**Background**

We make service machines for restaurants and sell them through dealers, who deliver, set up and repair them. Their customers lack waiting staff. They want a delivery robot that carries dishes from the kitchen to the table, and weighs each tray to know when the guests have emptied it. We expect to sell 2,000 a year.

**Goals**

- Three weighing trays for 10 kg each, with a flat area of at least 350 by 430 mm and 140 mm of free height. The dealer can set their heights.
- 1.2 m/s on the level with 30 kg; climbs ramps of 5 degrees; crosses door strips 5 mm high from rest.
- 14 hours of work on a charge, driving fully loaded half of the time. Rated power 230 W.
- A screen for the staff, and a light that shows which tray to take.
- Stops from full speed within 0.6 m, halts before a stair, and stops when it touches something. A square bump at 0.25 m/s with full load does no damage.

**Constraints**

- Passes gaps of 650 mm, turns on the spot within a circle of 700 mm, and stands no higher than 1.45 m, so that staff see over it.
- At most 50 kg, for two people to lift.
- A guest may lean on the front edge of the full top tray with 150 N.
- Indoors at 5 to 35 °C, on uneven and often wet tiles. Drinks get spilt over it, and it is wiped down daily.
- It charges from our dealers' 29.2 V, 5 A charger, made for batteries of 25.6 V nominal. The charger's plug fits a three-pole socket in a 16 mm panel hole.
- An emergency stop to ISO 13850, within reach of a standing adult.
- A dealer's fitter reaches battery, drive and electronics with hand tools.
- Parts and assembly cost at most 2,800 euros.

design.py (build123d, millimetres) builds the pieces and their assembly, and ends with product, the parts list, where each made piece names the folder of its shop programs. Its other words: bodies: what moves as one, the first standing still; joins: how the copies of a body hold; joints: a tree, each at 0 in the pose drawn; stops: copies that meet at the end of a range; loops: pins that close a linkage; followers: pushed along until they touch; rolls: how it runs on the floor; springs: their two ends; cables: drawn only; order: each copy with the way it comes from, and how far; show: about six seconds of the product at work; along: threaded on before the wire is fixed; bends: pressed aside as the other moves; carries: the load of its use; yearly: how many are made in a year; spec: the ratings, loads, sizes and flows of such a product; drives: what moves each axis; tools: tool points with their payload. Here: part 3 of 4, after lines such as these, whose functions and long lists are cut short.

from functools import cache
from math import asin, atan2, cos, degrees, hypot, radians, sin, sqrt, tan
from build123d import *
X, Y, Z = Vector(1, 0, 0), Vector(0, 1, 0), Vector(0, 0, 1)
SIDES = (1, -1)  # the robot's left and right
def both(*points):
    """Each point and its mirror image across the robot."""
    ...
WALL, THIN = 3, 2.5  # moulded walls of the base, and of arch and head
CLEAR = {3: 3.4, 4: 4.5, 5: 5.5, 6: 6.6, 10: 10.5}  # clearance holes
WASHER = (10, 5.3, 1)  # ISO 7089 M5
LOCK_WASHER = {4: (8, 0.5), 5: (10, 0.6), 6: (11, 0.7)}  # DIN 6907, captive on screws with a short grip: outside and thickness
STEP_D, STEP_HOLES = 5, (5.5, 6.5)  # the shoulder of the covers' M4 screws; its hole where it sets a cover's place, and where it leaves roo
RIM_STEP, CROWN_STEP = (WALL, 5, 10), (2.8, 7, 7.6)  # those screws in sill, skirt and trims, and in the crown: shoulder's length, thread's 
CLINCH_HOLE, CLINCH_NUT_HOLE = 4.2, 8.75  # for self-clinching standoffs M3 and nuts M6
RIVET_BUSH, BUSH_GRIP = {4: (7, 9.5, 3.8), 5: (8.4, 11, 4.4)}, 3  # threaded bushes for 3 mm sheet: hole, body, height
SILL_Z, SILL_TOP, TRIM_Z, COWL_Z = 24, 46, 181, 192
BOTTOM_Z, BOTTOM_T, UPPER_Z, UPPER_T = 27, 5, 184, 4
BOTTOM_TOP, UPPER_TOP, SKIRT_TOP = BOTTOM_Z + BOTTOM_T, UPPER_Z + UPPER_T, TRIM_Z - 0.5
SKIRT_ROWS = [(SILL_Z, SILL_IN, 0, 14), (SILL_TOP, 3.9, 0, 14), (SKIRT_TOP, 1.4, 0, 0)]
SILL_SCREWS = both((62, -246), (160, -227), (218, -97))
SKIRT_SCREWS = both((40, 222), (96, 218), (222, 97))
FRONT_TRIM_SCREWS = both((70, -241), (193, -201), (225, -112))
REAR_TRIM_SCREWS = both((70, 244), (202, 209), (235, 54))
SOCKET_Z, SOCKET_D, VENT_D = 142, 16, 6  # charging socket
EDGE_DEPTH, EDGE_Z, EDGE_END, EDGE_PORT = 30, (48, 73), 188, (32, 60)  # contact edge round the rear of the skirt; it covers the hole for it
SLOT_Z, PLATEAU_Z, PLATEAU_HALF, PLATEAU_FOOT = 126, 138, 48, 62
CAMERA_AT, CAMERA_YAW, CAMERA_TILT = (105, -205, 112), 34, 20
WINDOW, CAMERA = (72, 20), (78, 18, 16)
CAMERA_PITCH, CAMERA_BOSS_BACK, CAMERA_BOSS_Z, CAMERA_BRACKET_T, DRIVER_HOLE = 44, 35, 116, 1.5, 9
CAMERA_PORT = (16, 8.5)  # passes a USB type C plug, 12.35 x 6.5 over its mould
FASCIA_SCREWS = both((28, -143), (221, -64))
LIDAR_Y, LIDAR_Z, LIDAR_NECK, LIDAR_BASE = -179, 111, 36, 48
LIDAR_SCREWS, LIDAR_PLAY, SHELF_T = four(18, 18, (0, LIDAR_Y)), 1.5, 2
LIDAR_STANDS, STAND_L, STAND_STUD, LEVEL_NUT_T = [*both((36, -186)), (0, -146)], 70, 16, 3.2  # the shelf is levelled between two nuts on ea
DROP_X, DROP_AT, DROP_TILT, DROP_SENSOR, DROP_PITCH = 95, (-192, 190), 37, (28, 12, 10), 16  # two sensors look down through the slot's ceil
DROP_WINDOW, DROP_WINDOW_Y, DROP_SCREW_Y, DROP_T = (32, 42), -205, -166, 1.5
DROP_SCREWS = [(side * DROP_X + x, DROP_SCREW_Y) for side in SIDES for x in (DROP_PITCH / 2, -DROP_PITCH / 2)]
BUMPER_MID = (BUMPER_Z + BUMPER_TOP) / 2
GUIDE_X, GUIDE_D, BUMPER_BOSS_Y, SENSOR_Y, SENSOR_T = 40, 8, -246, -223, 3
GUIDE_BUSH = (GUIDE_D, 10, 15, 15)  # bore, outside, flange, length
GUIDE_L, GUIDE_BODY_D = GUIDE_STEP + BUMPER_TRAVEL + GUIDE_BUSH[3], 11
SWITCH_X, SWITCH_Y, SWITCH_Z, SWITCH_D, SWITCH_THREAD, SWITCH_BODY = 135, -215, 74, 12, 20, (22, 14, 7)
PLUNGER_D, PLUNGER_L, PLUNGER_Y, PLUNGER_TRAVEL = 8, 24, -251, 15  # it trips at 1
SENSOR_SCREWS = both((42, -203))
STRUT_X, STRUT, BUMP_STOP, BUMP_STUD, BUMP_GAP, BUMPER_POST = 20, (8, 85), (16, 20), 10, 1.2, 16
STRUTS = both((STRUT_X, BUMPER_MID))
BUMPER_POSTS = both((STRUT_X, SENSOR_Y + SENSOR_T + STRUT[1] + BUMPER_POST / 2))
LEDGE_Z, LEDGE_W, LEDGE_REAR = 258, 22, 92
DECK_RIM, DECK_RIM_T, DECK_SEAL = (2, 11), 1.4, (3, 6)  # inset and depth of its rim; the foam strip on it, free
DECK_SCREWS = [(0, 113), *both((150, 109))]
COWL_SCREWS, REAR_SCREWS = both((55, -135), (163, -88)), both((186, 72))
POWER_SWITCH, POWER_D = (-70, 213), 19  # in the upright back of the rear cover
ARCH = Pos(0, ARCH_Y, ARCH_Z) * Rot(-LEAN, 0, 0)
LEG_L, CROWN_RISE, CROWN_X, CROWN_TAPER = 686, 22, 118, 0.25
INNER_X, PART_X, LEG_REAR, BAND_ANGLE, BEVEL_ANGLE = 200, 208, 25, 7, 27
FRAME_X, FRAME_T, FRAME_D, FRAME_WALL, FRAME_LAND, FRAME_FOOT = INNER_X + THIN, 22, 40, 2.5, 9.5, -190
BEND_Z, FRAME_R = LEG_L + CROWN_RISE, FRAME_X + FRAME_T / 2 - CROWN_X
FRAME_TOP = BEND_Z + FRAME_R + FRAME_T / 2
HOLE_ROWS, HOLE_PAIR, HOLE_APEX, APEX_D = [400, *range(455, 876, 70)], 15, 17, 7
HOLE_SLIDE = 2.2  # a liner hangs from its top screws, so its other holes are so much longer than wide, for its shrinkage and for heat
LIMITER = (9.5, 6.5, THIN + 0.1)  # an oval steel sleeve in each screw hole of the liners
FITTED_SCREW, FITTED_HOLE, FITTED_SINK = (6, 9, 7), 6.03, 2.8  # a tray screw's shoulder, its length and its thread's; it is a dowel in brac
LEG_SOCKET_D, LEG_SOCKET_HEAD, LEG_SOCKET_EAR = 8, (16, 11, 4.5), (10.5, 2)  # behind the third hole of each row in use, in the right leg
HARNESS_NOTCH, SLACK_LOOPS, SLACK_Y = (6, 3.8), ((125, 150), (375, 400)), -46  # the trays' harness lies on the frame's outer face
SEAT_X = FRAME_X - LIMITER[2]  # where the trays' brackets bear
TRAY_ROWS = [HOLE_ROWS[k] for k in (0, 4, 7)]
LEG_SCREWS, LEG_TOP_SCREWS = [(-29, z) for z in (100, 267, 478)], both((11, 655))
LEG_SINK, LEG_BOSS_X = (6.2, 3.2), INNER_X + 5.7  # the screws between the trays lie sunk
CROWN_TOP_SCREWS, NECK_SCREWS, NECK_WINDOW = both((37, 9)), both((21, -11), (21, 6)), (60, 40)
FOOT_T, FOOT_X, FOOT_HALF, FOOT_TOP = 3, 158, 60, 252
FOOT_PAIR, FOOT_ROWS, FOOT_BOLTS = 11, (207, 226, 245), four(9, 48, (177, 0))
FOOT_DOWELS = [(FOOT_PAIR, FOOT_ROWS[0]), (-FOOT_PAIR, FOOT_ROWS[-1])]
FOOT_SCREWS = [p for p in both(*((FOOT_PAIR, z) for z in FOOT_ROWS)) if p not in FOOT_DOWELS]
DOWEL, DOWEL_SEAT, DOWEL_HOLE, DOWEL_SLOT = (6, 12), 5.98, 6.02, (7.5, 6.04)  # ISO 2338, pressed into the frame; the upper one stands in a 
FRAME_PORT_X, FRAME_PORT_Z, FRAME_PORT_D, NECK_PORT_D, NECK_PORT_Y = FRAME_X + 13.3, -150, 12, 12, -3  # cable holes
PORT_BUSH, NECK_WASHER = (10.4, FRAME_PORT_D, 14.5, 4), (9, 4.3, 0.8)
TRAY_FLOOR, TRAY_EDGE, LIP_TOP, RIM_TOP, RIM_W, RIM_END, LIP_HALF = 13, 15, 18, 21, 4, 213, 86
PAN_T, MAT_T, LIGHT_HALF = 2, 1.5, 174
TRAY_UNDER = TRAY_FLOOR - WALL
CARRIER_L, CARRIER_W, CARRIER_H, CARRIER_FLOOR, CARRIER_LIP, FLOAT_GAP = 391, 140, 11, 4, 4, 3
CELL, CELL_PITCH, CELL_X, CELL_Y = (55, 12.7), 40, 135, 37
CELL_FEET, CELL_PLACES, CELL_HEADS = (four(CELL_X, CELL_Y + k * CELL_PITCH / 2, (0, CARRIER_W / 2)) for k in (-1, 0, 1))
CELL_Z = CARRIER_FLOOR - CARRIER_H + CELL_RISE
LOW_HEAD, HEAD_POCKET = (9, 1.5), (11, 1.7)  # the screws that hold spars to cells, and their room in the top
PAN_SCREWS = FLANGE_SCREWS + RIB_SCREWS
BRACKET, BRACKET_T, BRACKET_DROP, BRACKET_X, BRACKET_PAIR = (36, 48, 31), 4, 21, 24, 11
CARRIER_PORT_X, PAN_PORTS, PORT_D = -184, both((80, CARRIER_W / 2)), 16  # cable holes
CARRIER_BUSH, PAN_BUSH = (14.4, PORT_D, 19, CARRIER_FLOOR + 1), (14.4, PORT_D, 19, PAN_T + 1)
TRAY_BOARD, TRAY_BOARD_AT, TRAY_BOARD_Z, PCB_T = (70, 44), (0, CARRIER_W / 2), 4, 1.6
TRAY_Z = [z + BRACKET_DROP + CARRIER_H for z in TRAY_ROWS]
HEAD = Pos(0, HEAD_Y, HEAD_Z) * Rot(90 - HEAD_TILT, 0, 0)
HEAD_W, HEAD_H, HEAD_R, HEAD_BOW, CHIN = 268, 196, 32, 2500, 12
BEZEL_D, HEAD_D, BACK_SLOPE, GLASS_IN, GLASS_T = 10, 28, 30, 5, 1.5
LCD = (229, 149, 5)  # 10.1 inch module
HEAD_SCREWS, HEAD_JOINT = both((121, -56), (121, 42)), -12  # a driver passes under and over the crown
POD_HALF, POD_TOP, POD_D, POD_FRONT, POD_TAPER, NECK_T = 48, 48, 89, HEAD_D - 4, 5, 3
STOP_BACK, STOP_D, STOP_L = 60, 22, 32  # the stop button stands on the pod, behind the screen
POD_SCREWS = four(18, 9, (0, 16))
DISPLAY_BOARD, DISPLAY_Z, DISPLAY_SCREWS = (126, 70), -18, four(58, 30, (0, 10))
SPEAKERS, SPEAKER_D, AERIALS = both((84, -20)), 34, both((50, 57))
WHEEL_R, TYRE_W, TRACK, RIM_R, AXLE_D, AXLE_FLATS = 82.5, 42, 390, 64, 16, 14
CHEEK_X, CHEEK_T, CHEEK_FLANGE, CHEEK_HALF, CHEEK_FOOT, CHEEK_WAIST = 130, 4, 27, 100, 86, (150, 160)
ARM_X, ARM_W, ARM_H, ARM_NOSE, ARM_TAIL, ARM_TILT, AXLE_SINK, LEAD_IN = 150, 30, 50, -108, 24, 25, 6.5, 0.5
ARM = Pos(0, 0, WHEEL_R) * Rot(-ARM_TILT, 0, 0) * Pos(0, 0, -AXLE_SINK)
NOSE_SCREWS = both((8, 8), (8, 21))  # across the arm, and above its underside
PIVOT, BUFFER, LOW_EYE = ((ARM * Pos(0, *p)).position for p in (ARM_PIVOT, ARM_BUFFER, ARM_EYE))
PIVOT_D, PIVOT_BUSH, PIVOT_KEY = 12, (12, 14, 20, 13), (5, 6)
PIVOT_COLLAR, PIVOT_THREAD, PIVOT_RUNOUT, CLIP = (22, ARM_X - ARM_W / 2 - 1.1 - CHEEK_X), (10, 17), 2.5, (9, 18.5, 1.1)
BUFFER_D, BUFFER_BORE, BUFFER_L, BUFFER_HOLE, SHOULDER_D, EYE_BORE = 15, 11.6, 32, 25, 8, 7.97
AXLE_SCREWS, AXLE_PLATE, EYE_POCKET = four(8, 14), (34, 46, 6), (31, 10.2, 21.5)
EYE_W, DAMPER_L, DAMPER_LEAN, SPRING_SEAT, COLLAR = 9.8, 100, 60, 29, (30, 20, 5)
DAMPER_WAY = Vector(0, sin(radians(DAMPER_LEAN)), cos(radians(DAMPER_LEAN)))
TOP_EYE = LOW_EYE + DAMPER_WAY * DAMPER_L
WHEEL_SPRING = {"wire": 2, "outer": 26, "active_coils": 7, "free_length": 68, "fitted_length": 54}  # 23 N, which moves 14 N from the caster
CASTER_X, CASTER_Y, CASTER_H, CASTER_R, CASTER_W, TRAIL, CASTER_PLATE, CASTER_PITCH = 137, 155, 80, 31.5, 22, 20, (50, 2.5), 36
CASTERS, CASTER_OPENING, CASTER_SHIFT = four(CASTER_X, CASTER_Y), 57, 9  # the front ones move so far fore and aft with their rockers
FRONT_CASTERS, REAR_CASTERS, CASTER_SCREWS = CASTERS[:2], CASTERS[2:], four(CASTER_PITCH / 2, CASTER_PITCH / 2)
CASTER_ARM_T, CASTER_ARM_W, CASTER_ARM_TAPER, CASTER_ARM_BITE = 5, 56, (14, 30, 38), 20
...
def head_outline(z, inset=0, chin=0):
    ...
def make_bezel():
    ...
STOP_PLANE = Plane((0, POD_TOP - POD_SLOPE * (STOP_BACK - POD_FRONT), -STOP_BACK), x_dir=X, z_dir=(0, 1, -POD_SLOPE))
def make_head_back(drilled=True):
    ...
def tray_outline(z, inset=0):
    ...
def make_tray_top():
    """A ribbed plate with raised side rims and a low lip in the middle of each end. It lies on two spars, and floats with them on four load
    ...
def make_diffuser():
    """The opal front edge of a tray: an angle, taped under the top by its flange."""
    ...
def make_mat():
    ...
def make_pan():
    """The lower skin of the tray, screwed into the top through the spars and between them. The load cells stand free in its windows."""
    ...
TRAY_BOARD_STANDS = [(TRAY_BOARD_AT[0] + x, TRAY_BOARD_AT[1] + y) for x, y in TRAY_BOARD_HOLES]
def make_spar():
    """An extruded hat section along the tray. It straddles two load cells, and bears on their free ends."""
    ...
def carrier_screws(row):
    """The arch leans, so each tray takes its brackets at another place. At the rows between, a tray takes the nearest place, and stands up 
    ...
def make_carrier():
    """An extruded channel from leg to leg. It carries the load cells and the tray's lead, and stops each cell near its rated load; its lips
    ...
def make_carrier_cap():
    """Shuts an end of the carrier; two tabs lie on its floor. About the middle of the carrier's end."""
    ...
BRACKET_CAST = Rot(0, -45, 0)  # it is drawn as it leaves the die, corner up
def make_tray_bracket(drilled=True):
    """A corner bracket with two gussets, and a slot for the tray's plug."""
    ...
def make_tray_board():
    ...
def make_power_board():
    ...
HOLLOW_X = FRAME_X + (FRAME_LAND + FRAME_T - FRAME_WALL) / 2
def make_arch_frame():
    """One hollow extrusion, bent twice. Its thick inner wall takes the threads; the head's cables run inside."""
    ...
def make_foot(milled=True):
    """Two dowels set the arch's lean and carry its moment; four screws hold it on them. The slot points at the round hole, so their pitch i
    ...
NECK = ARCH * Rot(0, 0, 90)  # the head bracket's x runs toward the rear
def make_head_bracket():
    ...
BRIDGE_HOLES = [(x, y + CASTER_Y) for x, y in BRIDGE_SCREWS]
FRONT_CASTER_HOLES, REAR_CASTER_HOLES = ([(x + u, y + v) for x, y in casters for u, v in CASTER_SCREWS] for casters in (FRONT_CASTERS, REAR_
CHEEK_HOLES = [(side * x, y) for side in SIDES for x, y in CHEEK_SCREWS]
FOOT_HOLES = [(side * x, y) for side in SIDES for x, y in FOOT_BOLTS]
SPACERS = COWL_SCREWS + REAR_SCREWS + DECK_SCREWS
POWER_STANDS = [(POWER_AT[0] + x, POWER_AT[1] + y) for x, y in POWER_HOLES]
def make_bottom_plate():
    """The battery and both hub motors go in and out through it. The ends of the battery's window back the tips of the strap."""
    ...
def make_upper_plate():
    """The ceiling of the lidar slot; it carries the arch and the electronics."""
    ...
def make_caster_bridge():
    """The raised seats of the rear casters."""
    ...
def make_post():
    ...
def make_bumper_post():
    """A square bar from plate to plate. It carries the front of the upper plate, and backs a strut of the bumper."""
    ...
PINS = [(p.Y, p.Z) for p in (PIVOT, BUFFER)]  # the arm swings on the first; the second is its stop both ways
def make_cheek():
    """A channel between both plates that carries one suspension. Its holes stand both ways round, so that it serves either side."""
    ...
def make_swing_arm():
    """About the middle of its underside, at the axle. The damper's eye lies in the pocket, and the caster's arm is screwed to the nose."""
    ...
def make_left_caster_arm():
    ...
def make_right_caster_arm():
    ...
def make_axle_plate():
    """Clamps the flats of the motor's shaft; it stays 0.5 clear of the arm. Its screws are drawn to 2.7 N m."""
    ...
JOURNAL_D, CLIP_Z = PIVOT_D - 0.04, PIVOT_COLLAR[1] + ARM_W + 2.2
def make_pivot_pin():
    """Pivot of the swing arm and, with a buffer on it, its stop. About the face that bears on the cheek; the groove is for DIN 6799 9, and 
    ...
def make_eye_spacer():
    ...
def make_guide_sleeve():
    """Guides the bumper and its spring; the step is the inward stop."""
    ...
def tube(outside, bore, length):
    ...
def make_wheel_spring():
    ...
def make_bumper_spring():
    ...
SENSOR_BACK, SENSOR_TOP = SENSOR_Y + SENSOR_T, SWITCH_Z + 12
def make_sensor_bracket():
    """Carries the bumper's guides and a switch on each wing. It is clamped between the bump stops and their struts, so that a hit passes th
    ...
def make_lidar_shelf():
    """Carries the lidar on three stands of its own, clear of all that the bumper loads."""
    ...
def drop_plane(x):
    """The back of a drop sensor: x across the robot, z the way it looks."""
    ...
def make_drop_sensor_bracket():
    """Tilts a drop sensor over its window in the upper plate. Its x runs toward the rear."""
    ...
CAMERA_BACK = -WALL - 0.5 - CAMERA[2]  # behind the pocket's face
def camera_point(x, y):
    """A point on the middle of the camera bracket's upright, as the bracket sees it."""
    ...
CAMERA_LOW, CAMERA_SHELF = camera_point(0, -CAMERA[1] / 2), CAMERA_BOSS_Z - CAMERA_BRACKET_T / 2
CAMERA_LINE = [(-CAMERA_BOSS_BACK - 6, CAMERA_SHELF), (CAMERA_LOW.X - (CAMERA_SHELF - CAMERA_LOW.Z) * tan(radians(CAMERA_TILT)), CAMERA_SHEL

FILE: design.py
def make_camera_bracket():
    look = Vector(cos(radians(CAMERA_TILT)), 0, sin(radians(CAMERA_TILT)))
    with BuildPart() as bracket:
        add(bent(CAMERA_LINE, CAMERA_BRACKET_T, CAMERA_PITCH + 12))
        holes([(-CAMERA_BOSS_BACK, y * CAMERA_PITCH / 2) for y in SIDES], CLEAR[3], CAMERA_SHELF - 1, CAMERA_SHELF + 1)
        add([rod(camera_point(x * CAMERA_PITCH / 2, 0) - look, look, CLEAR[3], 2) for x in SIDES], mode=Mode.SUBTRACT)
        with BuildSketch(Plane(camera_point(0, 0), x_dir=Y, z_dir=look)):
            RectangleRounded(*CAMERA_PORT, 3)
        extrude(amount=1, both=True, mode=Mode.SUBTRACT)
    return bracket.part


STRAP_X, STRAP_Z = BATTERY[0] / 2 + BAY_GAP + STRAP_T / 2, BATTERY_TOP + PAD_T * 0.7 + STRAP_T / 2
STRAP_LINE = [(side * x, z) for side in (-1, 1) for x, z in ((STRAP_HALF, BOTTOM_TOP + STRAP_T / 2), (STRAP_X, BOTTOM_TOP + STRAP_T / 2), (STRAP_X, STRAP_Z))[::-side]]
STRAP_Y, STRAP_TOP = BATTERY[1] / 2 + BAY_GAP + STRAP_T / 2, STRAP_Z + STRAP_T / 2
STRAP_END_LINE = [(side * STRAP_Y, z) for side in (-1, 1) for z in (STRAP_Z, BOTTOM_Z + 0.5)[::side]]


def make_battery_lid():
    """Shuts the window in the bottom plate, and presses the pack against the pad in its strap."""
    with BuildPart() as lid:
        with BuildSketch():
            RectangleRounded(*LID[:2], 10)
            with Locations(*LID_SCREWS):
                Circle(CLEAR[4] / 2, mode=Mode.SUBTRACT)
        extrude(amount=LID[2])
    return lid.part


def make_battery_strap():
    """A cross that guides the pack on all four sides, and takes its bumps. The socket that the pack slides onto floats in it."""
    with BuildPart() as strap:
        add([bent(STRAP_LINE, STRAP_T, STRAP_W), Rot(0, 0, 90) * bent(STRAP_END_LINE, STRAP_T, STRAP_END_W)])
        holes(STRAP_SCREWS, CLEAR[4], BOTTOM_TOP, BOTTOM_TOP + STRAP_T)
        with BuildSketch(Plane.XY.offset(STRAP_TOP)):
            with Locations((0, DOCK_Y)):
                RectangleRounded(DOCK_TAIL[0] + 2 * DOCK_FLOAT, DOCK_TAIL[1] + 2 * DOCK_FLOAT, 2)
            with Locations(*DOCK_SCREWS):
                Circle(DOCK_GROMMET[1] / 2)
        extrude(amount=-STRAP_T, mode=Mode.SUBTRACT)
    return strap.part


# ======== Bought parts, drawn simply
KEY = {3: 2, 4: 2.5, 5: 3, 6: 4}

@cache
def button_screw(d, length):
    """ISO 7380."""
    head, high = {3: 5.7, 4: 7.6, 5: 9.5, 6: 10.5}[d], 0.55 * d
    return turned([(0.8 * d, -length), (d, 0.1 * d - length), (d, 0), (head, 0), (head, 0.15 * high), (0.82 * head, 0.6 * high), (0.55 * head, high)]) - hexagon(KEY[d], high * 0.4, high)


@cache
def lock_screw(d, length):
    """A button head on a captive serrated washer, about the face of the washer that bears on the work. The teeth aren't drawn"""
    outside, t = LOCK_WASHER[d]
    return Pos(0, 0, t) * button_screw(d, length) + rod((0, 0, 0), Z, outside, t)


@cache
def step_screw(shoulder, length, head):
    """M4 under a shoulder that is drawn down on the metal, so that no plastic carries the preload; about the face of its button head."""
    tip, high = -shoulder - length, 2.2
    shank = [(3.2, tip), (4, tip + 0.4), (4, -shoulder), (STEP_D, -shoulder), (STEP_D, 0)]
    return turned([*shank, (head, 0), (head, 0.15 * high), (0.82 * head, 0.6 * high), (0.55 * head, high)]) - hexagon(KEY[4], high * 0.4, high)


def cap_screw(d, length):
    """ISO 4762."""
    head = {5: 8.5, 6: 10}[d]
    return turned([(0.8 * d, -length), (d, 0.1 * d - length), (d, 0), (head, 0), (head, d)]) - hexagon(d - 1, d * 0.45, d)


def low_head_screw(length):
    """M5, with an extra low head."""
    return turned([(4, -length), (5, 0.5 - length), (5, 0), (LOW_HEAD[0], 0), LOW_HEAD]) - hexagon(KEY[5], -0.5, 2)


def fitted_screw():
    """M5 under a ground shoulder and a low head; about the face of its head."""
    d, shoulder, tip = FITTED_SCREW[0] - 0.02, -FITTED_SCREW[1], -sum(FITTED_SCREW[1:])
    return turned([(4, tip), (5, tip + 0.5), (5, shoulder), (d - 0.4, shoulder), (d, shoulder + 0.2), (d, 0), (10, 0), (10, 2.5), (9, 3)]) - hexagon(KEY[5], 0.5, 3)


def dock_screw():
    """M3 under a shoulder that passes a grommet; about the face of that shoulder."""
    high = STRAP_T + 2 * DOCK_RISE
    return turned([(2.4, -DOCK_FLANGE[2]), (3, 0.3 - DOCK_FLANGE[2]), (3, 0), (DOCK_GROMMET[0], 0), (DOCK_GROMMET[0], high), (12, high), (12, high + 2)]) - hexagon(KEY[3], high + 0.5, 2)


def dowel_pin(d, length):
    """ISO 2338."""
    return turned([(0.8 * d, 0), (d, 0.1 * d), (d, length - 0.1 * d), (0.8 * d, length)])


def clinch_nut():
    """M6, about the face that bears on the sheet."""
    return turned([(CLINCH_NUT_HOLE, -0.9), (CLINCH_NUT_HOLE, 0), (11, 0), (11, 4)], 6)


@cache
def tapping_screw(d, length):
    body = turned([(0.2 * d, -length), (d, 0.8 * d - length), (d, 0), (1.9 * d, 0), (1.9 * d, 0.48 * d), (1.25 * d, 0.83 * d)])
    return body.cut(*(block(-a * d, a * d, -b * d, b * d, 0.35 * d, d) for a, b in ((0.45, 0.1), (0.1, 0.45))))


def shoulder_screw(length):
    """ISO 7379, about the face of its shoulder."""
    return turned([(5, -11), (6, -10.5), (6, 0), (SHOULDER_D, 0), (SHOULDER_D, length), (13, length), (13, length + 5.5)]) - hexagon(4, length + 2.5, 4)


@cache
def lock_nut(d):
    """ISO 7040."""
    flats, body, high = {6: (10, 5.2, 7), 10: (16, 8.4, 11.4)}[d]
    return (hexagon(flats, 0, body) + rod((0, 0, body), Z, 0.94 * flats, high - body, 0.8 * flats)) - rod((0, 0, 0), Z, d, high)


@cache
def rivet_bush(d):
    """About the face that bears on the sheet; its shank ends flush with the far side."""
    shank, body, high = RIVET_BUSH[d]
    return turned([(shank, -BUSH_GRIP), (shank, 0), (body, 0), (body, high)], d) - rod((0, 0, -BUSH_GRIP), Z, d + 1, 1)


def level_nut():
    """ISO 4032 M4."""
    return hexagon(7, 0, LEVEL_NUT_T) - rod((0, 0, 0), Z, 4, LEVEL_NUT_T)


def panel_nut(d):
    return hexagon(d + 4, 0, 3) - rod((0, 0, 0), Z, d, 3)


def e_clip():
    return tube(CLIP[1], CLIP[0], CLIP[2]) - prism(polygon([(0, -CLIP[0] * 0.4, -1), (12, -7, -1), (12, 7, -1), (0, CLIP[0] * 0.4, -1)]), Z * 3)


def flanged_bush(bore, outside, flange, length):
    return turned([(outside, 1 - length), (outside, 0), (flange, 0), (flange, 1)], bore)


def hex_spacer():
    return (hexagon(7, 0, SPACER_L) + rod((0, 0, 0), -Z, 4, 6)) - rod((0, 0, SPACER_L), -Z, 4, 10)


def lidar_stand():
    return (hexagon(7, 0, STAND_L) + rod((0, 0, STAND_L), Z, 4, STAND_STUD)) - rod((0, 0, 0), Z, 4, 10)


def bumper_strut():
    return hexagon(STRUT[0], 0, STRUT[1]).cut(rod((0, 0, 0), Z, 5, 12), rod((0, 0, STRUT[1]), -Z, 5, 12))


def bump_stop():
    """About the face of its steel foot, from which the stud stands out."""
    d, length = BUMP_STOP
    return turned([(5, -BUMP_STUD), (5, 0), (d, 0), (d, length - 1), (d - 2, length)])


def grommet(bore, hole, flange, sheet, rise):
    return turned([(flange - 2, -rise), (flange, 0), (hole, 0), (hole, sheet), (flange, sheet), (flange - 2, sheet + rise)], bore)


def oval_limiter():
    outside, bore, length = LIMITER
    return prism(oblong(outside + HOLE_SLIDE, outside, outside / 2), Z * length) - prism(oblong(bore + HOLE_SLIDE, bore, bore / 2), Z * length)


def rounded_wheel(radius, width, edge, bore):
    section = Face(polygon((r, 0, z) for r, z in ((bore / 2, -width / 2), (radius, -width / 2), (radius, width / 2), (bore / 2, width / 2))))
    return Solid.revolve(section.fillet_2d(edge, section.vertices().sort_by(Axis.X)[2:]), 360, Axis.Z)


SHAFT_END = ARM_X - ARM_W / 2 - TRACK / 2  # the hub motor is drawn about the middle of its tyre, z outward, x up


def hub_stator():
    """Hollow shaft with two flats, and the wound stack with its Hall sensors and encoder."""
    stack = turned([(AXLE_D, SHAFT_END), (AXLE_D, -26), (17, -26), (17, -11.9), (22, -11.9), (22, -3), (70, -3), (70, -10), (108, -10), (108, 10), (70, 10), (70, 3), (22, 3), (22, 11.9), (17, 11.9), (17, 21.5)])
    flats = [block(side * (AXLE_FLATS / 2 + 2) - 2, side * (AXLE_FLATS / 2 + 2) + 2, -9, 9, SHAFT_END, -27) for side in SIDES]
    return stack.cut(rod((0, 0, SHAFT_END), Z, 7, -SHAFT_END), *flats)


def hub_rotor():
    """Rim with its magnets, and both side covers with the bearing seats."""
    outside = turned([(44, -23.5), (50, -18), (2 * RIM_R - 12, -16), (2 * RIM_R, -20), (2 * RIM_R, 20), (2 * RIM_R - 12, 16), (50, 18), (44, 23.5)])
    return outside - turned([(18, -24), (18, -22), (35, -22), (35, -12), (109.5, -12), (109.5, 12), (35, 12), (35, 22)])


def tyre():
    return rounded_wheel(WHEEL_R, TYRE_W, 10, 2 * RIM_R).cut(*(Pos(0, 0, z - 1) * tube(2 * WHEEL_R + 2, 2 * WHEEL_R - 4, 2) for z in (-6, 6)))


def caster_plate():
    size, t = CASTER_PLATE
    plate = prism(oblong(size, size, 6, (0, 0, CASTER_H - t)), Z * t) + turned([(20, CASTER_H - 12), (20, CASTER_H - 6), (36, CASTER_H - 6), (36, CASTER_H - t)])
    return plate.cut(rod((0, 0, CASTER_H), -Z, 13, 5), *(rod((x, y, CASTER_H), -Z, CLEAR[5], t) for x, y in CASTER_SCREWS))


def caster_fork():
    top, half = CASTER_H - 6.05, CASTER_W / 2 + 0.5
    crown = turned([(36, top - 8), (36, top)]) - rod((0, 0, top), -Z, 20.1, 6.5)
    side = [(-11, top - 7), (11, top - 7), (TRAIL + 8, CASTER_R + 3), (TRAIL + 6, CASTER_R - 7), (TRAIL - 7, CASTER_R - 7)]
    legs = [prism(polygon((i * half, y, z) for y, z in side), X * (2.5 * i)) for i in SIDES]
    return crown.fuse(*legs, rod((-half - 3.5, TRAIL, CASTER_R), X, 8, 2 * half + 7)).clean()


def eye(z):
    return rod((-EYE_W / 2, 0, z), X, 16, EYE_W)


def damper_rod():
    """About the lower eye."""
    return (eye(0) + turned([(8, 3), (8, SPRING_SEAT - 3), (30, SPRING_SEAT - 3), (30, SPRING_SEAT), (20, SPRING_SEAT), (20, SPRING_SEAT + 2), (6, SPRING_SEAT + 2), (6, 64)])) - rod((-9, 0, 0), X, SHOULDER_D + 0.1, 18)


DAMPER_THREAD = (60, DAMPER_L - 9)  # the preload collar runs on it, and comes off over the eye to free the spring


def damper_body():
    start, end = DAMPER_THREAD
    body = eye(DAMPER_L) + turned([(17, 46), (17, start), (COLLAR[1], start), (COLLAR[1], end), (8, end), (8, DAMPER_L - 3)])
    return body.cut(rod((-9, 0, DAMPER_L), X, SHOULDER_D + 0.1, 18), rod((0, 0, 46), Z, 6.1, 40))


def preload_collar():
    """With four notches for a hook spanner."""
    return tube(*COLLAR).cut(*(Rot(0, 0, a) * block(COLLAR[0] / 2 - 1.5, COLLAR[0], -2, 2, 0, COLLAR[2]) for a in range(0, 360, 90)))


def box(size, r=3, z=0):
    return prism(oblong(size[0], size[1], r, (0, 0, z)), Z * size[2])


DOCK_Z = STRAP_TOP - STRAP_T - DOCK_RISE  # the top of the socket's flange


def flared(size, r, rows):
    """A round-cornered solid through rows of growth and height."""
    return ruled(*(oblong(size[0] + 2 * g, size[1] + 2 * g, r + g, (0, 0, z)) for g, z in rows))


def battery():
    """A grip bar lies across a hollow in its underside; its contacts lie in a well in its top, under a funnel."""
    (w, length, deep), top, flange = HANDHOLD, BATTERY[2], DOCK_Z - DOCK_FLANGE[2] - BOTTOM_Z
    handhold = box((w, length, deep), 10) - block(-8, 8, -length, length, 0, 8)
    mouth = flange - WELL_SPARE
    well = flared(DOCK, 3, [(0.1, flange - DOCK[2] - WELL_SPARE), (0.1, mouth - WELL_LEAD), (0.1 + WELL_LEAD, mouth)]) + flared(DOCK_FLANGE, 2, [(DOCK_FLOAT, mouth), (DOCK_FLOAT + 1, top)])
    return flared(BATTERY, 5, [(0, 0), (0, top - 2), (-2, top)]).cut(handhold, Pos(0, DOCK_Y) * well)


def battery_socket():
    """About the top of its flange."""
    tip = -DOCK_FLANGE[2] - DOCK[2]
    body = box(DOCK_FLANGE, 2, -DOCK_FLANGE[2]) + box(DOCK_TAIL, 2) + flared(DOCK, 3, [(-DOCK_LEAD, tip), (0, tip + DOCK_LEAD), (0, -DOCK_FLANGE[2])])
    return body.cut(*(rod((x, 0, 0), -Z, 3, DOCK_FLANGE[2]) for x, _ in DOCK_SCREWS))


PLUG_NOSE, PLUG_BODY = (4.5, 8), (6, 13)


def leg_socket():
    """About the frame's outer face; x runs down the leg, z through it. Its head is moulded onto the harness, and an ear takes its screw."""
    high, (reach, t) = LEG_SOCKET_HEAD[2], LEG_SOCKET_EAR
    ear = prism(oblong(8, reach + 8, 3, (0, reach / 2, -t)), Z * t)
    body = box(LEG_SOCKET_HEAD, 2, -high).fuse(ear, turned([(LEG_SOCKET_D - 0.1, 0), (LEG_SOCKET_D - 0.1, FRAME_T - 0.5), (LEG_SOCKET_D - 1, FRAME_T)]))
    return body.cut(rod((0, 0, FRAME_T), -Z, PLUG_NOSE[0], PLUG_NOSE[1] + 1), rod((0, reach, 0), -Z, CLEAR[3], t)).clean()


def tray_plug():
    (d, length), (body, high) = PLUG_NOSE, PLUG_BODY
    return turned([(d - 1, -length), (d, 0.5 - length), (d, 0), (body, 0), (body, high)])


def deck_seal():
    """Drawn at its free thickness; the bowl's wall squeezes it by a third."""
    return round_deck(-DECK_RIM[0], DECK_SEAL[0] - DECK_RIM[0], DECK_RIM[1] - 0.5 - DECK_SEAL[1], DECK_RIM[1] - 0.5)


def contact_edge():
    """Hollow, but drawn solid; it reaches round both rear corners, as wide as the base."""
    return (wall(SKIRT_ROWS, -EDGE_DEPTH) & block(-300, 300, EDGE_END, 300, *EDGE_Z)) - wall(SKIRT_ROWS, 0)


def eared_box(size, screws, y):
    """A finned case on a flange with four holes."""
    case = box(size) + box((size[0] + 2 * EAR, size[1], 2))
    grooves = [block(x - 2.5, x + 2.5, -size[1], size[1], size[2] - 7, size[2]) for x in range(-56, 57, 8)]
    return case.cut(*grooves, *(rod((u, v - y, 0), Z, CLEAR[4], 2) for u, v in screws))


def lidar():
    """Motor base, square neck, and the optical head with its two lenses."""
    base, neck = PLATEAU_Z - WALL - 2 - LIDAR_Z, PLATEAU_Z + 8 - LIDAR_Z
    body = box((LIDAR_BASE, LIDAR_BASE, base)).fuse(box((LIDAR_NECK, LIDAR_NECK, neck - base), 2.5, base), turned([(30, neck), (30, neck + 3), (35, neck + 3), (35, neck + 25), (31, neck + 28)]))
    return body.cut(*(rod((x, -14, neck + 12), -Y, 9, 6) for x in (-6.5, 6.5)), *(rod((x, y - LIDAR_Y, 0), Z, 3, 8) for x, y in LIDAR_SCREWS)).clean()


def depth_camera():
    """About the middle of its back; two imagers and a projector."""
    lenses = [rod((x, 0, CAMERA[2]), -Z, d, 1.5) for x, d in ((-22, 6), (0, 5), (22, 6))]
    return box(CAMERA, 6).cut(*lenses, *(rod((side * CAMERA_PITCH / 2, 0, 0), Z, 3, 7) for side in SIDES))


def drop_sensor():
    """About the middle of its back."""
    return box(DROP_SENSOR, 2).cut(rod((0, 0, DROP_SENSOR[2]), -Z, 7, 0.5), *(rod((side * DROP_PITCH / 2, 0, 0), Z, 3, 6) for side in SIDES))


def bumper_switch():
    """About the foot of its threaded barrel, on which two nuts set it."""
    sunk = PLUNGER_Y + PLUNGER_L + PLUNGER_TRAVEL - SWITCH_Y
    return (box(SWITCH_BODY, 2, -SWITCH_BODY[2]) + rod((0, 0, 0), Z, SWITCH_D, SWITCH_THREAD)) - rod((0, 0, -sunk), Z, PLUNGER_D + 0.1, SWITCH_THREAD + sunk)


def panel_part(d, length, head):
    """A button or socket: a threaded barrel under a head of (diameter, z) points."""
    return turned([(d - 1.5, -length), (d - 1.5, -12), (d, -12), (d, 0), *head])


def load_cell():
    """A square bar with a waist of two bores, and a thread at each end."""
    half, side = CELL[0] / 2, CELL[1]
    cell = block(-half, half, -side / 2, side / 2, 0, side)
    return cell.cut(*(rod((i * CELL_PITCH / 2, 0, 0), Z, 5, side) for i in SIDES), *(rod((i * 3.5, -side, side / 2), Y, 8.5, 2 * side) for i in SIDES))


def led_strip():
    return (prism(tray_outline(TRAY_UNDER - 2, 13), Z * 2) - prism(tray_outline(0, 19), Z * 12)) & block(10 - LIGHT_HALF, LIGHT_HALF - 10, -260, -200, 0, 12)


def touch_screen():
    return prism(head_outline(-GLASS_T, GLASS_IN, CHIN), Z * GLASS_T) + Pos(0, CHIN / 2) * box(LCD, 1, -GLASS_T - LCD[2])


def display_computer():
    centre = sum(y for _, y in DISPLAY_SCREWS) / 4
    return (Pos(0, centre) * (box((*DISPLAY_BOARD, PCB_T)) + box((96, 50, 5), 2, PCB_T))).cut(*(rod((x, y, 0), Z, 3.2, PCB_T) for x, y in DISPLAY_SCREWS))


# ======== Places that the assembly and the product share
def way_of(place, direction):
    return (place * Pos(direction)).position - place.position


def arm_place(side):
    return Pos(side * ARM_X, 0, 0) * ARM


def damper_place(side):
    return seat(LOW_EYE + X * (side * ARM_X), DAMPER_WAY, X)


def hub_place(side):
    return seat((side * TRACK / 2, 0, WHEEL_R), X * side, way_of(ARM, Z))


def up(points, z):
    return [seat((x, y, z), Z) for x, y in points]


def down(points, z):
    return [seat((x, y, z), -Z) for x, y in points]


def outward(x, y, z):
    return [seat((side * x, y, z), X * side) for side in SIDES]


def inward(x, points, x_dir=None):
    return [seat((side * x, y, z), -X * side, x_dir) for side in SIDES for y, z in points]


def on_feet(x, points):
    return [sided(side) * seat((x, y, z), -X) for side in SIDES for y, z in points]


def on_trays(places):
    return [Pos(0, 0, z) * place for z in TRAY_Z for place in places]


AXLE_PLATE_Z = AXLE_SINK - AXLE_FLATS / 2 - AXLE_PLATE[2]
GUIDE_END, NECK_FRONT = BUMPER_BOSS_Y + GUIDE_L, THIN + NECK_T - POD_D
PORT_BUSHES = [*(seat((side * FRAME_PORT_X, -FRAME_D / 2, FRAME_PORT_Z), -Y) for side in SIDES), seat((0, NECK_PORT_Y, FRAME_TOP + NECK_T), Z)]
SOCKET, POWER, STOP = SKIRT_HOLES[0][0].location, POWER_PLANE.location, HEAD * STOP_PLANE.location
COLLAR_Z = SPRING_SEAT + WHEEL_SPRING["fitted_length"]
SOCKET_PLACES = [ARCH * seat((-FRAME_X - FRAME_T, y, z), X, -Z) for y, z in LEG_SOCKETS]

if __name__ == "__main__":
    bridge, post, cheek, arm, axle_plate, pivot_pin, eye_spacer = make_caster_bridge(), make_post(), make_cheek(), make_swing_arm(), make_axle_plate(), make_pivot_pin(), make_eye_spacer()
    wheel_spring, bumper_spring, sleeve, camera_bracket, foot = make_wheel_spring(), make_bumper_spring(), make_guide_sleeve(), make_camera_bracket(), make_foot()
    tray_top, pan, carrier, bracket, diffuser, mat, tray_board = make_tray_top(), make_pan(), make_carrier(), make_tray_bracket(), make_diffuser(), make_mat(), make_tray_board()
    stator, rotor, wheel_tyre, bearing = hub_stator(), hub_rotor(), tyre(), tube(35, 17, 10)
    plate, fork, caster_wheel = caster_plate(), caster_fork(), rounded_wheel(CASTER_R, CASTER_W, 6, 8.1)
    cylinder, piston, buffer, clip, dowel = damper_body(), damper_rod(), tube(BUFFER_D, BUFFER_BORE, BUFFER_L), e_clip(), rod((0, 0, 0), Z, SHOULDER_D, ARM_W)
    pivot_bush, guide_bush, insert, washer = flanged_bush(*PIVOT_BUSH), flanged_bush(*GUIDE_BUSH), turned([(6, -8), (6, 0)], 5), tube(*WASHER)
    eye_screw, axle_screw, guide_screw, spar_screw = shoulder_screw(25), cap_screw(6, 16), cap_screw(5, 45), low_head_screw(10)
    spacer, ring, camera, cell, light = hex_spacer(), grommet(*GROMMET, UPPER_T, 1.5), depth_camera(), load_cell(), led_strip()
    switch, plunger, switch_nut = bumper_switch(), rod((0, 0, 0), Z, PLUNGER_D, PLUNGER_L), panel_nut(SWITCH_D)
    long_stand, short_stand = tube(CLINCH_HOLE, 3, POWER_Z - UPPER_Z), tube(CLINCH_HOLE, 3, TRAY_BOARD_Z)
    spar, carrier_cap, carrier_bush, pan_bush = make_spar(), make_carrier_cap(), flanged_bush(*CARRIER_BUSH), flanged_bush(*PAN_BUSH)
    collar, foot_nut, foot_dowel, limiter, socket, tray_lead_plug = preload_collar(), clinch_nut(), dowel_pin(*DOWEL), oval_limiter(), leg_socket(), tray_plug()
    bumper_post, strut, bumper_stop, stand, shelf_nut = make_bumper_post(), bumper_strut(), bump_stop(), lidar_stand(), level_nut()
    drop_bracket, floor_sensor, tray_screw, dock_ring, socket_screw = make_drop_sensor_bracket(), drop_sensor(), fitted_screw(), grommet(*DOCK_GROMMET, STRAP_T, DOCK_RISE), dock_screw()
    speaker, aerial = turned([(SPEAKER_D, 0), (SPEAKER_D, 3), (20, 5), (20, 8)]) - rod((0, 0, 0), Z, SPEAKER_D - 6, 1), box((46, 10, 0.6), 1)
    assembly = Compound(children=[
        Pos(0, 0, BOTTOM_Z) * make_bottom_plate(),  # Bottom plate-1
        Pos(0, CASTER_Y, 0) * bridge,  # Caster bridge-1
        *[p * rivet_bush(5) for p in up(BRIDGE_HOLES + SENSOR_SCREWS, BOTTOM_TOP + BUSH_GRIP) + up(REAR_CASTER_HOLES, POST_Z)],  # Rivet bush
        *[p * button_screw(5, 12) for p in down(BRIDGE_HOLES + SENSOR_SCREWS, BOTTOM_Z)],  # Chassis screw
        *[p * post for p in up(REAR_CASTERS, POST_Z)],  # Post
        *[p * bumper_post for p in up(BUMPER_POSTS, BOTTOM_TOP)],  # Bumper post
        *[p * lock_screw(6, 16) for p in down(REAR_CASTERS, CASTER_H) + down(BUMPER_POSTS, BOTTOM_Z) + up(REAR_CASTERS + BUMPER_POSTS, UPPER_TOP)],  # Post screw
        *[Pos(x, y) * plate for x, y in CASTERS],  # Caster plate
        *[Pos(x, y) * fork for x, y in CASTERS],  # Caster fork
        *[seat((x, y + TRAIL, CASTER_R), X) * caster_wheel for x, y in CASTERS],  # Caster wheel
        *[p * button_screw(5, 10) for p in down(REAR_CASTER_HOLES, CASTER_H - CASTER_PLATE[1])],  # Caster screw
        *[p * lock_screw(5, 8) for p in down(FRONT_CASTER_HOLES, CASTER_H - CASTER_PLATE[1])],  # Front caster screw
        *[sided(side) * cheek for side in SIDES],  # Cheek
        *[p * button_screw(4, 10) for p in down(CHEEK_HOLES, BOTTOM_Z)],  # Lower cheek screw
        *[seat((side * CHEEK_X, y, z), X * side) * pivot_pin for side in SIDES for y, z in PINS],  # Pivot pin
        *[p * lock_nut(10) for p in inward(CHEEK_X - CHEEK_T, PINS)],  # Pivot nut
        *[seat((side * (CHEEK_X + CLIP_Z), y, z), X * side) * clip for side in SIDES for y, z in PINS],  # Pivot clip
        *[p * buffer for p in outward(CHEEK_X + PIVOT_COLLAR[1], BUFFER.Y, BUFFER.Z)],  # Buffer
        *[p * eye_spacer for p in outward(CHEEK_X, TOP_EYE.Y, TOP_EYE.Z)],  # Eye spacer
        *[p * eye_screw for p in outward(CHEEK_X, TOP_EYE.Y, TOP_EYE.Z)],  # Eye screw
        *[p * lock_nut(6) for p in inward(CHEEK_X - CHEEK_T, [(TOP_EYE.Y, TOP_EYE.Z)])],  # Eye nut
        *[arm_place(side) * arm for side in SIDES],  # Swing arm
        Pos(CASTER_X, 0) * Rot(0, 0, 90) * make_left_caster_arm(),  # Left caster arm-1
        Pos(-CASTER_X, 0) * Rot(0, 0, 90) * make_right_caster_arm(),  # Right caster arm-1
        *[arm_place(side) * seat((x, ARM_NOSE - CASTER_ARM_T, z), -Y) * axle_screw for side in SIDES for x, z in NOSE_SCREWS],  # Nose screw
        *[seat((side * ARM_X + end * ARM_W / 2, PIVOT.Y, PIVOT.Z), X * end) * pivot_bush for side in SIDES for end in SIDES],  # Pivot bush
        *[p * dowel for p in outward(ARM_X - ARM_W / 2, LOW_EYE.Y, LOW_EYE.Z)],  # Eye pin
        *[arm_place(side) * Pos(0, 0, AXLE_PLATE_Z) * axle_plate for side in SIDES],  # Axle plate
        *[arm_place(side) * p * axle_screw for side in SIDES for p in down(AXLE_SCREWS, AXLE_PLATE_Z)],  # Axle screw
        *[hub_place(side) * stator for side in SIDES],  # Hub stator
        *[hub_place(side) * rotor for side in SIDES],  # Hub rotor
        *[hub_place(side) * Pos(0, 0, z) * bearing for side in SIDES for z in (-22, 12)],  # Hub bearing
        *[hub_place(side) * wheel_tyre for side in SIDES],  # Tyre
        *[damper_place(side) * cylinder for side in SIDES],  # Damper body
        *[damper_place(side) * piston for side in SIDES],  # Damper rod
        *[damper_place(side) * Pos(0, 0, SPRING_SEAT) * wheel_spring for side in SIDES],  # Wheel spring
        *[damper_place(side) * Pos(0, 0, COLLAR_Z) * collar for side in SIDES],  # Preload collar
        make_battery_strap(),  # Battery strap-1
        *[p * lock_screw(4, 6) for p in up(STRAP_SCREWS, BOTTOM_TOP + STRAP_T)],  # Strap screw
        Pos(0, 0, BATTERY_TOP) * box((BATTERY[0] - 20, STRAP_W - 10, PAD_T)),  # Battery pad-1
        *[p * dock_ring for p in up(DOCK_SCREWS, STRAP_TOP - STRAP_T)],  # Socket grommet
        Pos(0, DOCK_Y, DOCK_Z) * battery_socket(),  # Battery socket-1
        *[p * socket_screw for p in up(DOCK_SCREWS, DOCK_Z)],  # Socket screw
        Pos(0, 0, BOTTOM_Z) * battery(),  # Battery-1
        Pos(0, 0, BOTTOM_Z - LID[2]) * make_battery_lid(),  # Battery lid-1
        *[p * lock_screw(4, 8) for p in down(LID_SCREWS, BOTTOM_Z - LID[2])],  # Lid screw
        Rot(0, 0, 90) * make_sensor_bracket(),  # Sensor bracket-1
        *[seat((x, SENSOR_Y, z), -Y) * bumper_stop for x, z in STRUTS],  # Bump stop
        *[seat((x, SENSOR_BACK, z), Y) * strut for x, z in STRUTS],  # Bumper strut
        *[seat((x, y + BUMPER_POST / 2, BUMPER_MID), Y) * button_screw(5, 25) for x, y in BUMPER_POSTS],  # Strut screw
        *[p * stand for p in up(LIDAR_STANDS, BOTTOM_TOP)],  # Lidar stand
        Pos(0, 0, LIDAR_Z - SHELF_T) * make_lidar_shelf(),  # Lidar shelf-1
        *[p * shelf_nut for p in down(LIDAR_STANDS, LIDAR_Z - SHELF_T) + up(LIDAR_STANDS, LIDAR_Z)],  # Levelling nut
        *[p * button_screw(4, 12) for p in down(LIDAR_STANDS, BOTTOM_Z)],  # Shelf screw
        Pos(0, LIDAR_Y, LIDAR_Z) * lidar(),  # Lidar-1
        *[p * button_screw(3, 6) for p in down(LIDAR_SCREWS, LIDAR_Z - SHELF_T)],  # Lidar screw
        *[seat((side * SWITCH_X, SWITCH_Y, SWITCH_Z), -Y, X) * switch for side in SIDES],  # Bumper switch
        *[seat((side * SWITCH_X, PLUNGER_Y, SWITCH_Z), Y) * plunger for side in SIDES],  # Switch plunger
        *[seat((side * SWITCH_X, y, SWITCH_Z), way) * switch_nut for side in SIDES for y, way in ((SENSOR_BACK, Y), (SENSOR_Y, -Y))],  # Switch nut
        *[seat((x, SENSOR_Y, BUMPER_MID), -Y) * guide_bush for x in (GUIDE_X, -GUIDE_X)],  # Guide bush
        *[seat((x, BUMPER_BOSS_Y, BUMPER_MID), Y) * sleeve for x in (GUIDE_X, -GUIDE_X)],  # Guide sleeve
        *[seat((x, BUMPER_BOSS_Y, BUMPER_MID), Y) * bumper_spring for x in (GUIDE_X, -GUIDE_X)],  # Bumper spring
        *[seat((x, BUMPER_BOSS_Y, BUMPER_MID), Y) * insert for x in (GUIDE_X, -GUIDE_X)],  # Bumper insert
        *[seat((x, GUIDE_END, BUMPER_MID), Y) * washer for x in (GUIDE_X, -GUIDE_X)],  # Guide washer
        *[seat((x, GUIDE_END + 1, BUMPER_MID), Y) * guide_screw for x in (GUIDE_X, -GUIDE_X)],  # Guide screw
        make_bumper(),  # Bumper-1

        make_sill(),  # Sill-1
        make_skirt(),  # Skirt-1
        contact_edge(),  # Contact edge-1
        *[p * step_screw(*RIM_STEP) for p in down(SILL_SCREWS + SKIRT_SCREWS, SILL_Z)],  # Skirt screw
        SOCKET * (panel_part(SOCKET_D, 24, [(SOCKET_D + 4, 0), (SOCKET_D + 4, 2.5)]) - rod((0, 0, 2.5), -Z, 11, 10)),  # Charging socket-1
        SOCKET * seat((0, 0, -WALL - 0.05), -Z) * panel_nut(SOCKET_D),  # Socket nut-1
        make_fascia(),  # Fascia-1
        *[camera_plane(side).location * Pos(0, 0, CAMERA_BACK) * camera for side in SIDES],  # Depth camera
        *[camera_level(side) * camera_bracket for side in SIDES],  # Camera bracket
        *[camera_plane(side).location * p * button_screw(3, 6) for side in SIDES for p in down(both((CAMERA_PITCH / 2, 0)), CAMERA_BACK - CAMERA_BRACKET_T)],  # Camera screw
        *[seat(p - Z * CAMERA_BRACKET_T, -Z) * tapping_screw(2.9, 8) for p in CAMERA_BOSSES],  # Camera bracket screw
        Pos(0, 0, UPPER_Z) * make_upper_plate(),  # Upper plate-1
        *[p * button_screw(4, 8) for p in up(CHEEK_HOLES, UPPER_TOP)],  # Upper cheek screw
        *[p * tapping_screw(3.5, 13) for p in up(FASCIA_SCREWS, UPPER_TOP)],  # Fascia screw
        make_front_trim(),  # Front trim-1
        make_rear_trim(),  # Rear trim-1
        *[p * step_screw(*RIM_STEP) for p in down(FRONT_TRIM_SCREWS + REAR_TRIM_SCREWS, TRIM_Z)],  # Trim screw
        *[Pos(side * DROP_X, 0) * Rot(0, 0, 90) * drop_bracket for side in SIDES],  # Drop sensor bracket
        *[drop_plane(side * DROP_X).location * floor_sensor for side in SIDES],  # Drop sensor
        *[drop_plane(side * DROP_X).location * p * button_screw(3, 6) for side in SIDES for p in down(both((DROP_PITCH / 2, 0)), -DROP_T)],  # Drop sensor screw
        *[p * lock_screw(4, 6) for p in up(DROP_SCREWS, UPPER_TOP + DROP_T)],  # Drop bracket screw
        *[p * ring for p in up(GROMMETS, UPPER_Z)],  # Grommet
        *[p * spacer for p in up(SPACERS, UPPER_TOP)],  # Spacer
        Pos(0, COMPUTER_Y, UPPER_TOP) * eared_box(COMPUTER, COMPUTER_SCREWS, COMPUTER_Y),  # Computer-1
        Pos(0, DRIVER_Y, UPPER_TOP) * eared_box(DRIVER, DRIVER_SCREWS, DRIVER_Y),  # Motor driver-1
        *[p * lock_screw(4, 8) for p in up(COMPUTER_SCREWS + DRIVER_SCREWS, UPPER_TOP + 2)],  # Case screw
        *[p * long_stand for p in up(POWER_STANDS, UPPER_Z)],  # Power board standoff
        Pos(*POWER_AT, POWER_Z) * make_power_board(),  # Power board-1
        *[p * button_screw(3, 8) for p in up(POWER_STANDS, POWER_Z + PCB_T)],  # Power board screw
        *[sided(side) * foot for side in SIDES],  # Foot
        *[p * button_screw(6, 12) for p in up(FOOT_HOLES, UPPER_TOP + FOOT_T)],  # Foot bolt
        *[p * foot_nut for p in down(FOOT_HOLES, UPPER_Z)],  # Foot nut
        ARCH * make_arch_frame(),  # Arch frame-1
        *[p * lock_screw(6, 14) for p in on_feet(FRAME_X - FOOT_T, FOOT_SCREWS)],  # Frame screw
        *[p * foot_dowel for p in on_feet(FRAME_X - FOOT_T - 1 + DOWEL[1], FOOT_DOWELS)],  # Foot dowel
        *[p * socket for p in SOCKET_PLACES],  # Leg socket
        *[p * seat((0, LEG_SOCKET_EAR[0], -LEG_SOCKET_EAR[1]), -Z) * button_screw(3, 5) for p in SOCKET_PLACES],  # Leg socket screw
        make_cowl(),  # Cowl-1
        make_flap(),  # Port cap-1
        make_rear_cover(),  # Rear cover-1
        *[p * button_screw(4, 10) for p in up(COWL_SCREWS + REAR_SCREWS, LEDGE_Z + WALL)],  # Cover screw
        POWER * panel_part(POWER_D, 32, [(23, 0), (23, 1), (20, 2), (15, 2), (15, 3.5)]),  # Power switch-1
        POWER * seat((0, 0, -WALL - 0.05), -Z) * panel_nut(POWER_D),  # Power switch nut-1
        make_deck(),  # Deck-1
        deck_seal(),  # Deck seal-1
        *[p * button_screw(4, 12) for p in up(DECK_SCREWS, DECK_SEAT)],  # Deck screw
        ARCH * make_left_leg_shell(),  # Left leg shell-1
        ARCH * make_right_leg_shell(),  # Right leg shell-1
        ARCH * make_left_leg_liner(),  # Left leg liner-1
        ARCH * make_right_leg_liner(),  # Right leg liner-1
        *[ARCH * p * limiter for p in inward(FRAME_X, TRAY_HOLES, Z)],  # Limiter
        *[ARCH * p * tapping_screw(2.9, 13) for p in inward(INNER_X + LEG_SINK[1], LEG_SCREWS)],  # Leg screw
        *[ARCH * p * tapping_screw(2.9, 22) for p in inward(INNER_X, LEG_TOP_SCREWS)],  # Leg top screw
        ARCH * make_crown_shell(),  # Crown shell-1
        ARCH * make_crown_liner(),  # Crown liner-1
        *[ARCH * p * tapping_screw(2.9, 13) for p in up(CROWN_TOP_SCREWS, CROWN_TOP)],  # Crown top screw
        *[ARCH * seat(at + way * (CROWN_IN_R - 0.07), -way) * step_screw(*CROWN_STEP) for at, way in CROWN_SCREWS],  # Crown screw
        NECK * make_head_bracket(),  # Head bracket-1
        *[HEAD * p * rivet_bush(4) for p in up(POD_SCREWS, NECK_FRONT)],  # Pod bush
        *[ARCH * p * tube(*NECK_WASHER) for p in up(NECK_SCREWS, FRAME_TOP + NECK_T)],  # Neck washer
        *[ARCH * p * button_screw(4, 25) for p in up(NECK_SCREWS, FRAME_TOP + NECK_T + NECK_WASHER[2])],  # Neck screw
        *[ARCH * p * flanged_bush(*PORT_BUSH) for p in PORT_BUSHES],  # Cable bush
        HEAD * make_head_back(),  # Head back-1
        STOP * panel_part(STOP_D, STOP_L, [(30, 0), (30, 4), (22, 4), (22, 11), (36, 12), (36, 17), (26, 21)]),  # Stop button-1
        STOP * seat((0, 0, -THIN * STOP_PLANE.z_dir.Y), -Z) * panel_nut(STOP_D),  # Stop button nut-1
        HEAD * make_bezel(),  # Bezel-1
        HEAD * touch_screen(),  # Touch screen-1
        HEAD * Pos(0, 0, DISPLAY_Z) * display_computer(),  # Display computer-1
        *[HEAD * p * tapping_screw(2.9, 8) for p in up(DISPLAY_SCREWS, DISPLAY_Z + PCB_T)],  # Display screw
        *[HEAD * p * speaker for p in up(SPEAKERS, THIN - HEAD_D)],  # Speaker
        *[HEAD * Pos(x, y, THIN - HEAD_D) * aerial for x, y in AERIALS],  # Aerial
        *[HEAD * p * tapping_screw(2.9, 9.5) for p in down(HEAD_SCREWS, HEAD_JOINT - THIN)],  # Head screw
        *[HEAD * p * button_screw(4, 10) for p in down(POD_SCREWS, -POD_D)],  # Pod screw
        *[Pos(0, 0, z) * carrier for z in TRAY_Z],  # Tray carrier
        *[p * carrier_cap for p in on_trays([Pos(side * CARRIER_L / 2, CARRIER_W / 2) * sided(side) for side in SIDES])],  # Carrier cap
        *[Pos(side * SEAT_X, row_y(row), row + BRACKET_DROP) * sided(side) * BRACKET_CAST.inverse() * bracket for row in TRAY_ROWS for side in SIDES],  # Tray bracket
        *[p * button_screw(4, 8) for row in TRAY_ROWS for p in down(carrier_screws(row), row + BRACKET_DROP - BRACKET_T)],  # Carrier screw
        *[p * tray_screw for row in TRAY_ROWS for p in inward(SEAT_X - BRACKET_T, [(row_y(row) + y * HOLE_PAIR, row) for y in SIDES])],  # Tray screw
        *[seat((-FRAME_X, row_y(row), row + HOLE_APEX), X) * tray_lead_plug for row in TRAY_ROWS],  # Tray plug
        *[Pos(CARRIER_PORT_X, round(row_y(row), 1), row + BRACKET_DROP + CARRIER_FLOOR) * carrier_bush for row in TRAY_ROWS],  # Carrier bush
        *[p * cell for p in on_trays([Pos(x, y, CELL_Z) * Rot(0, 0, 90 if y > CARRIER_W / 2 else -90) for x, y in CELL_PLACES])],  # Load cell
        *[p * button_screw(5, 12) for p in on_trays(down(CELL_FEET, -CARRIER_H))],  # Cell screw
        *[p * washer for p in on_trays(up(CELL_HEADS, CELL_Z + CELL[1]))],  # Cell washer
        *[Pos(0, 0, z) * pan for z in TRAY_Z],  # Tray pan
        *[p * pan_bush for p in on_trays(up(PAN_PORTS, PAN_T))],  # Pan bush
        *[Pos(side * CELL_X, 0, z) * spar for z in TRAY_Z for side in SIDES],  # Tray spar
        *[p * spar_screw for p in on_trays(up(CELL_HEADS, TRAY_UNDER))],  # Spar screw
        *[p * tapping_screw(2.9, 9.5) for p in on_trays(down(PAN_SCREWS, 0))],  # Pan screw
        *[p * short_stand for p in on_trays(up(TRAY_BOARD_STANDS, 0))],  # Tray board standoff
        *[Pos(*TRAY_BOARD_AT, z + TRAY_BOARD_Z) * tray_board for z in TRAY_Z],  # Tray board
        *[p * button_screw(3, 5) for p in on_trays(up(TRAY_BOARD_STANDS, TRAY_BOARD_Z + PCB_T))],  # Tray board screw
        *[Pos(0, 0, z) * tray_top for z in TRAY_Z],  # Tray top
        *[Pos(0, 0, z) * diffuser for z in TRAY_Z],  # Diffuser
        *[Pos(0, 0, z) * light for z in TRAY_Z],  # LED strip
        *[Pos(0, 0, z + TRAY_FLOOR) * mat for z in TRAY_Z],  # Mat
    ])


# ======== Product
def each(name, count, lot=0):
    """The names of count copies; lot picks the next ones."""
    return [f"{name}-{lot * count + k + 1}" for k in range(count)]


def put(copies, way, travel):
    return {"put": [copies] if isinstance(copies, str) else copies, "from": tuple(way), "travel": travel}


def first(name):
    return {"put": [name]}


def made(name, material, finish, **more):
    return {name: {"folder": name.lower().replace(" ", "_"), "material": material, "finish": finish, **more}}


def thread(d, pitch, start, end, male=False):
    return {"male": male, "d": d, "pitch": pitch, "from": start, "to": end}


def unit(name, finish, grams, material=None, threads=None):
    return {"bought": name, "finish": finish, "grams": grams, **({"material": material} if material else {}), **({"threads": threads} if threads else {})}


def cable(d, corners, finish="black rubber", start="frame"):
    """A cable along straight runs, with bends of a little over three diameters at their corners."""
    points = [Vector(*p) for p in corners]
    ways = [(b - a).normalized() for a, b in zip(points, points[1:])]
    through = [[start, points[0], ways[0]]]
    for corner, u, v in zip(points[1:], ways, ways[1:]):
        back = 3.2 * d * tan(radians(u.get_angle(v)) / 2)
        through += [["frame", p, w] for p, w in ((corner - u * back, u), (corner + v * back, v)) if (p - through[-1][1]).length > 0.5]
    through.append(["frame", points[-1], ways[-1]])
    return {"d": d, "finish": finish, "through": [[body, [round(c, 2) for c in p], [round(c, 3) for c in w]] for body, p, w in through]}


def seen(place, *points):
    return [tuple((place * Pos(*p)).position) for p in points]


def plug(name, height):
    """Down onto a plug of the power board."""
    x, y = POWER_AT[0] + POWER_PLUGS[name][0], POWER_AT[1] + POWER_PLUGS[name][1]
    return [(x, y, height), (x, y, POWER_Z + PCB_T)]


def over_arch(side, x, y):
    """From the bend of a leg to the neck port, and up through it at x."""
    r = (HOLLOW_X - CROWN_X) / cos(radians(7.5))
    bend = [(side * (CROWN_X + r * cos(radians(a + 7.5))), y, BEND_Z + r * sin(radians(a + 7.5))) for a in range(0, 90, 15)]
    return [*bend, (x, y, BEND_Z + HOLLOW_X - CROWN_X - 2)]


def to_head(y, port_z):
    """Into the left leg, over the crown and up through the neck to the display computer."""
    inside = seen(ARCH, (HOLLOW_X, -62, port_z), (HOLLOW_X, y, port_z), *over_arch(1, 0.3, y), (0.3, y, FRAME_TOP + 21))
    end = (HEAD.inverse() * Pos(inside[-1])).position
    return inside + seen(HEAD, (end.X, end.Y, DISPLAY_Z))


def stop_lead():
    """From the power board up inside the right leg, in front of the barrels of the trays' sockets, to the underside of the button."""
    x, y, lane, end = -HOLLOW_X, NECK_PORT_Y, -10, (ARCH.inverse() * STOP * Pos(0, 0, -STOP_L)).position.Z
    leg = seen(ARCH, (x, -45, FRAME_PORT_Z), (x, lane, FRAME_PORT_Z), (x, lane, LEG_L - 116), (x, y, LEG_L - 66), *over_arch(-1, -3.2, y), (-3.2, y, end))
    return cable(3, [*plug("stop", 234)[::-1], (-125, 124, 238), (-140, *leg[0][1:]), *leg], "yellow rubber")


def tray_harness():
    """From the power board round the right foot, and up the frame's outer face from socket to socket. Each loop is the slack to move a tray by one row."""
    x, half, low = -FRAME_X - FRAME_T - 1.8, LEG_SOCKET_HEAD[0] / 2, FOOT_ROWS[1]
    ends = [[(x, y, z + i * half) for i in (-1, 1)] for y, z in LEG_SOCKETS]
    base = [*plug("trays", 221)[::-1], (30, 176, 226), (-40, 148, 230), (-120, 126, 230), (-175, 118, low), (x, 86, low), (x, row_y(low) + HARNESS_Y, low), *seen(ARCH, ends[0][0])]
    loops = [[(x, HARNESS_Y, start), (x, SLACK_Y, start), (x, SLACK_Y, end), (x, HARNESS_Y, end)] for start, end in SLACK_LOOPS]
    return [cable(3, base), *(cable(3, seen(ARCH, below[1], *loop, above[0])) for below, loop, above in zip(ends, loops, ends[1:]))]


def battery_leads():
    """From the socket's tail through one grommet: the supply, and the data line of the pack's gauge."""
    (x, y), tail, z = GROMMETS[4], DOCK_Y + DOCK_TAIL[1] / 2, STRAP_TOP + 4.5
    return [cable(7, [(3, tail, z), (x - 0.5, y - 1.5, z), (x - 0.5, y - 1.5, 232), *plug("battery", 232)], "red rubber"),
            cable(3, [(-7, tail, z), (8, y + 4.5, z), (x + 1, y + 4.5, z), (x + 1, y + 4.5, 240), *plug("gauge", 234)], "grey rubber")]


DUCT_Z, LEAD_Z = CARRIER_FLOOR - CARRIER_H + 3, TRAY_BOARD_Z + 1  # where leads lie in the carrier, and in the tray
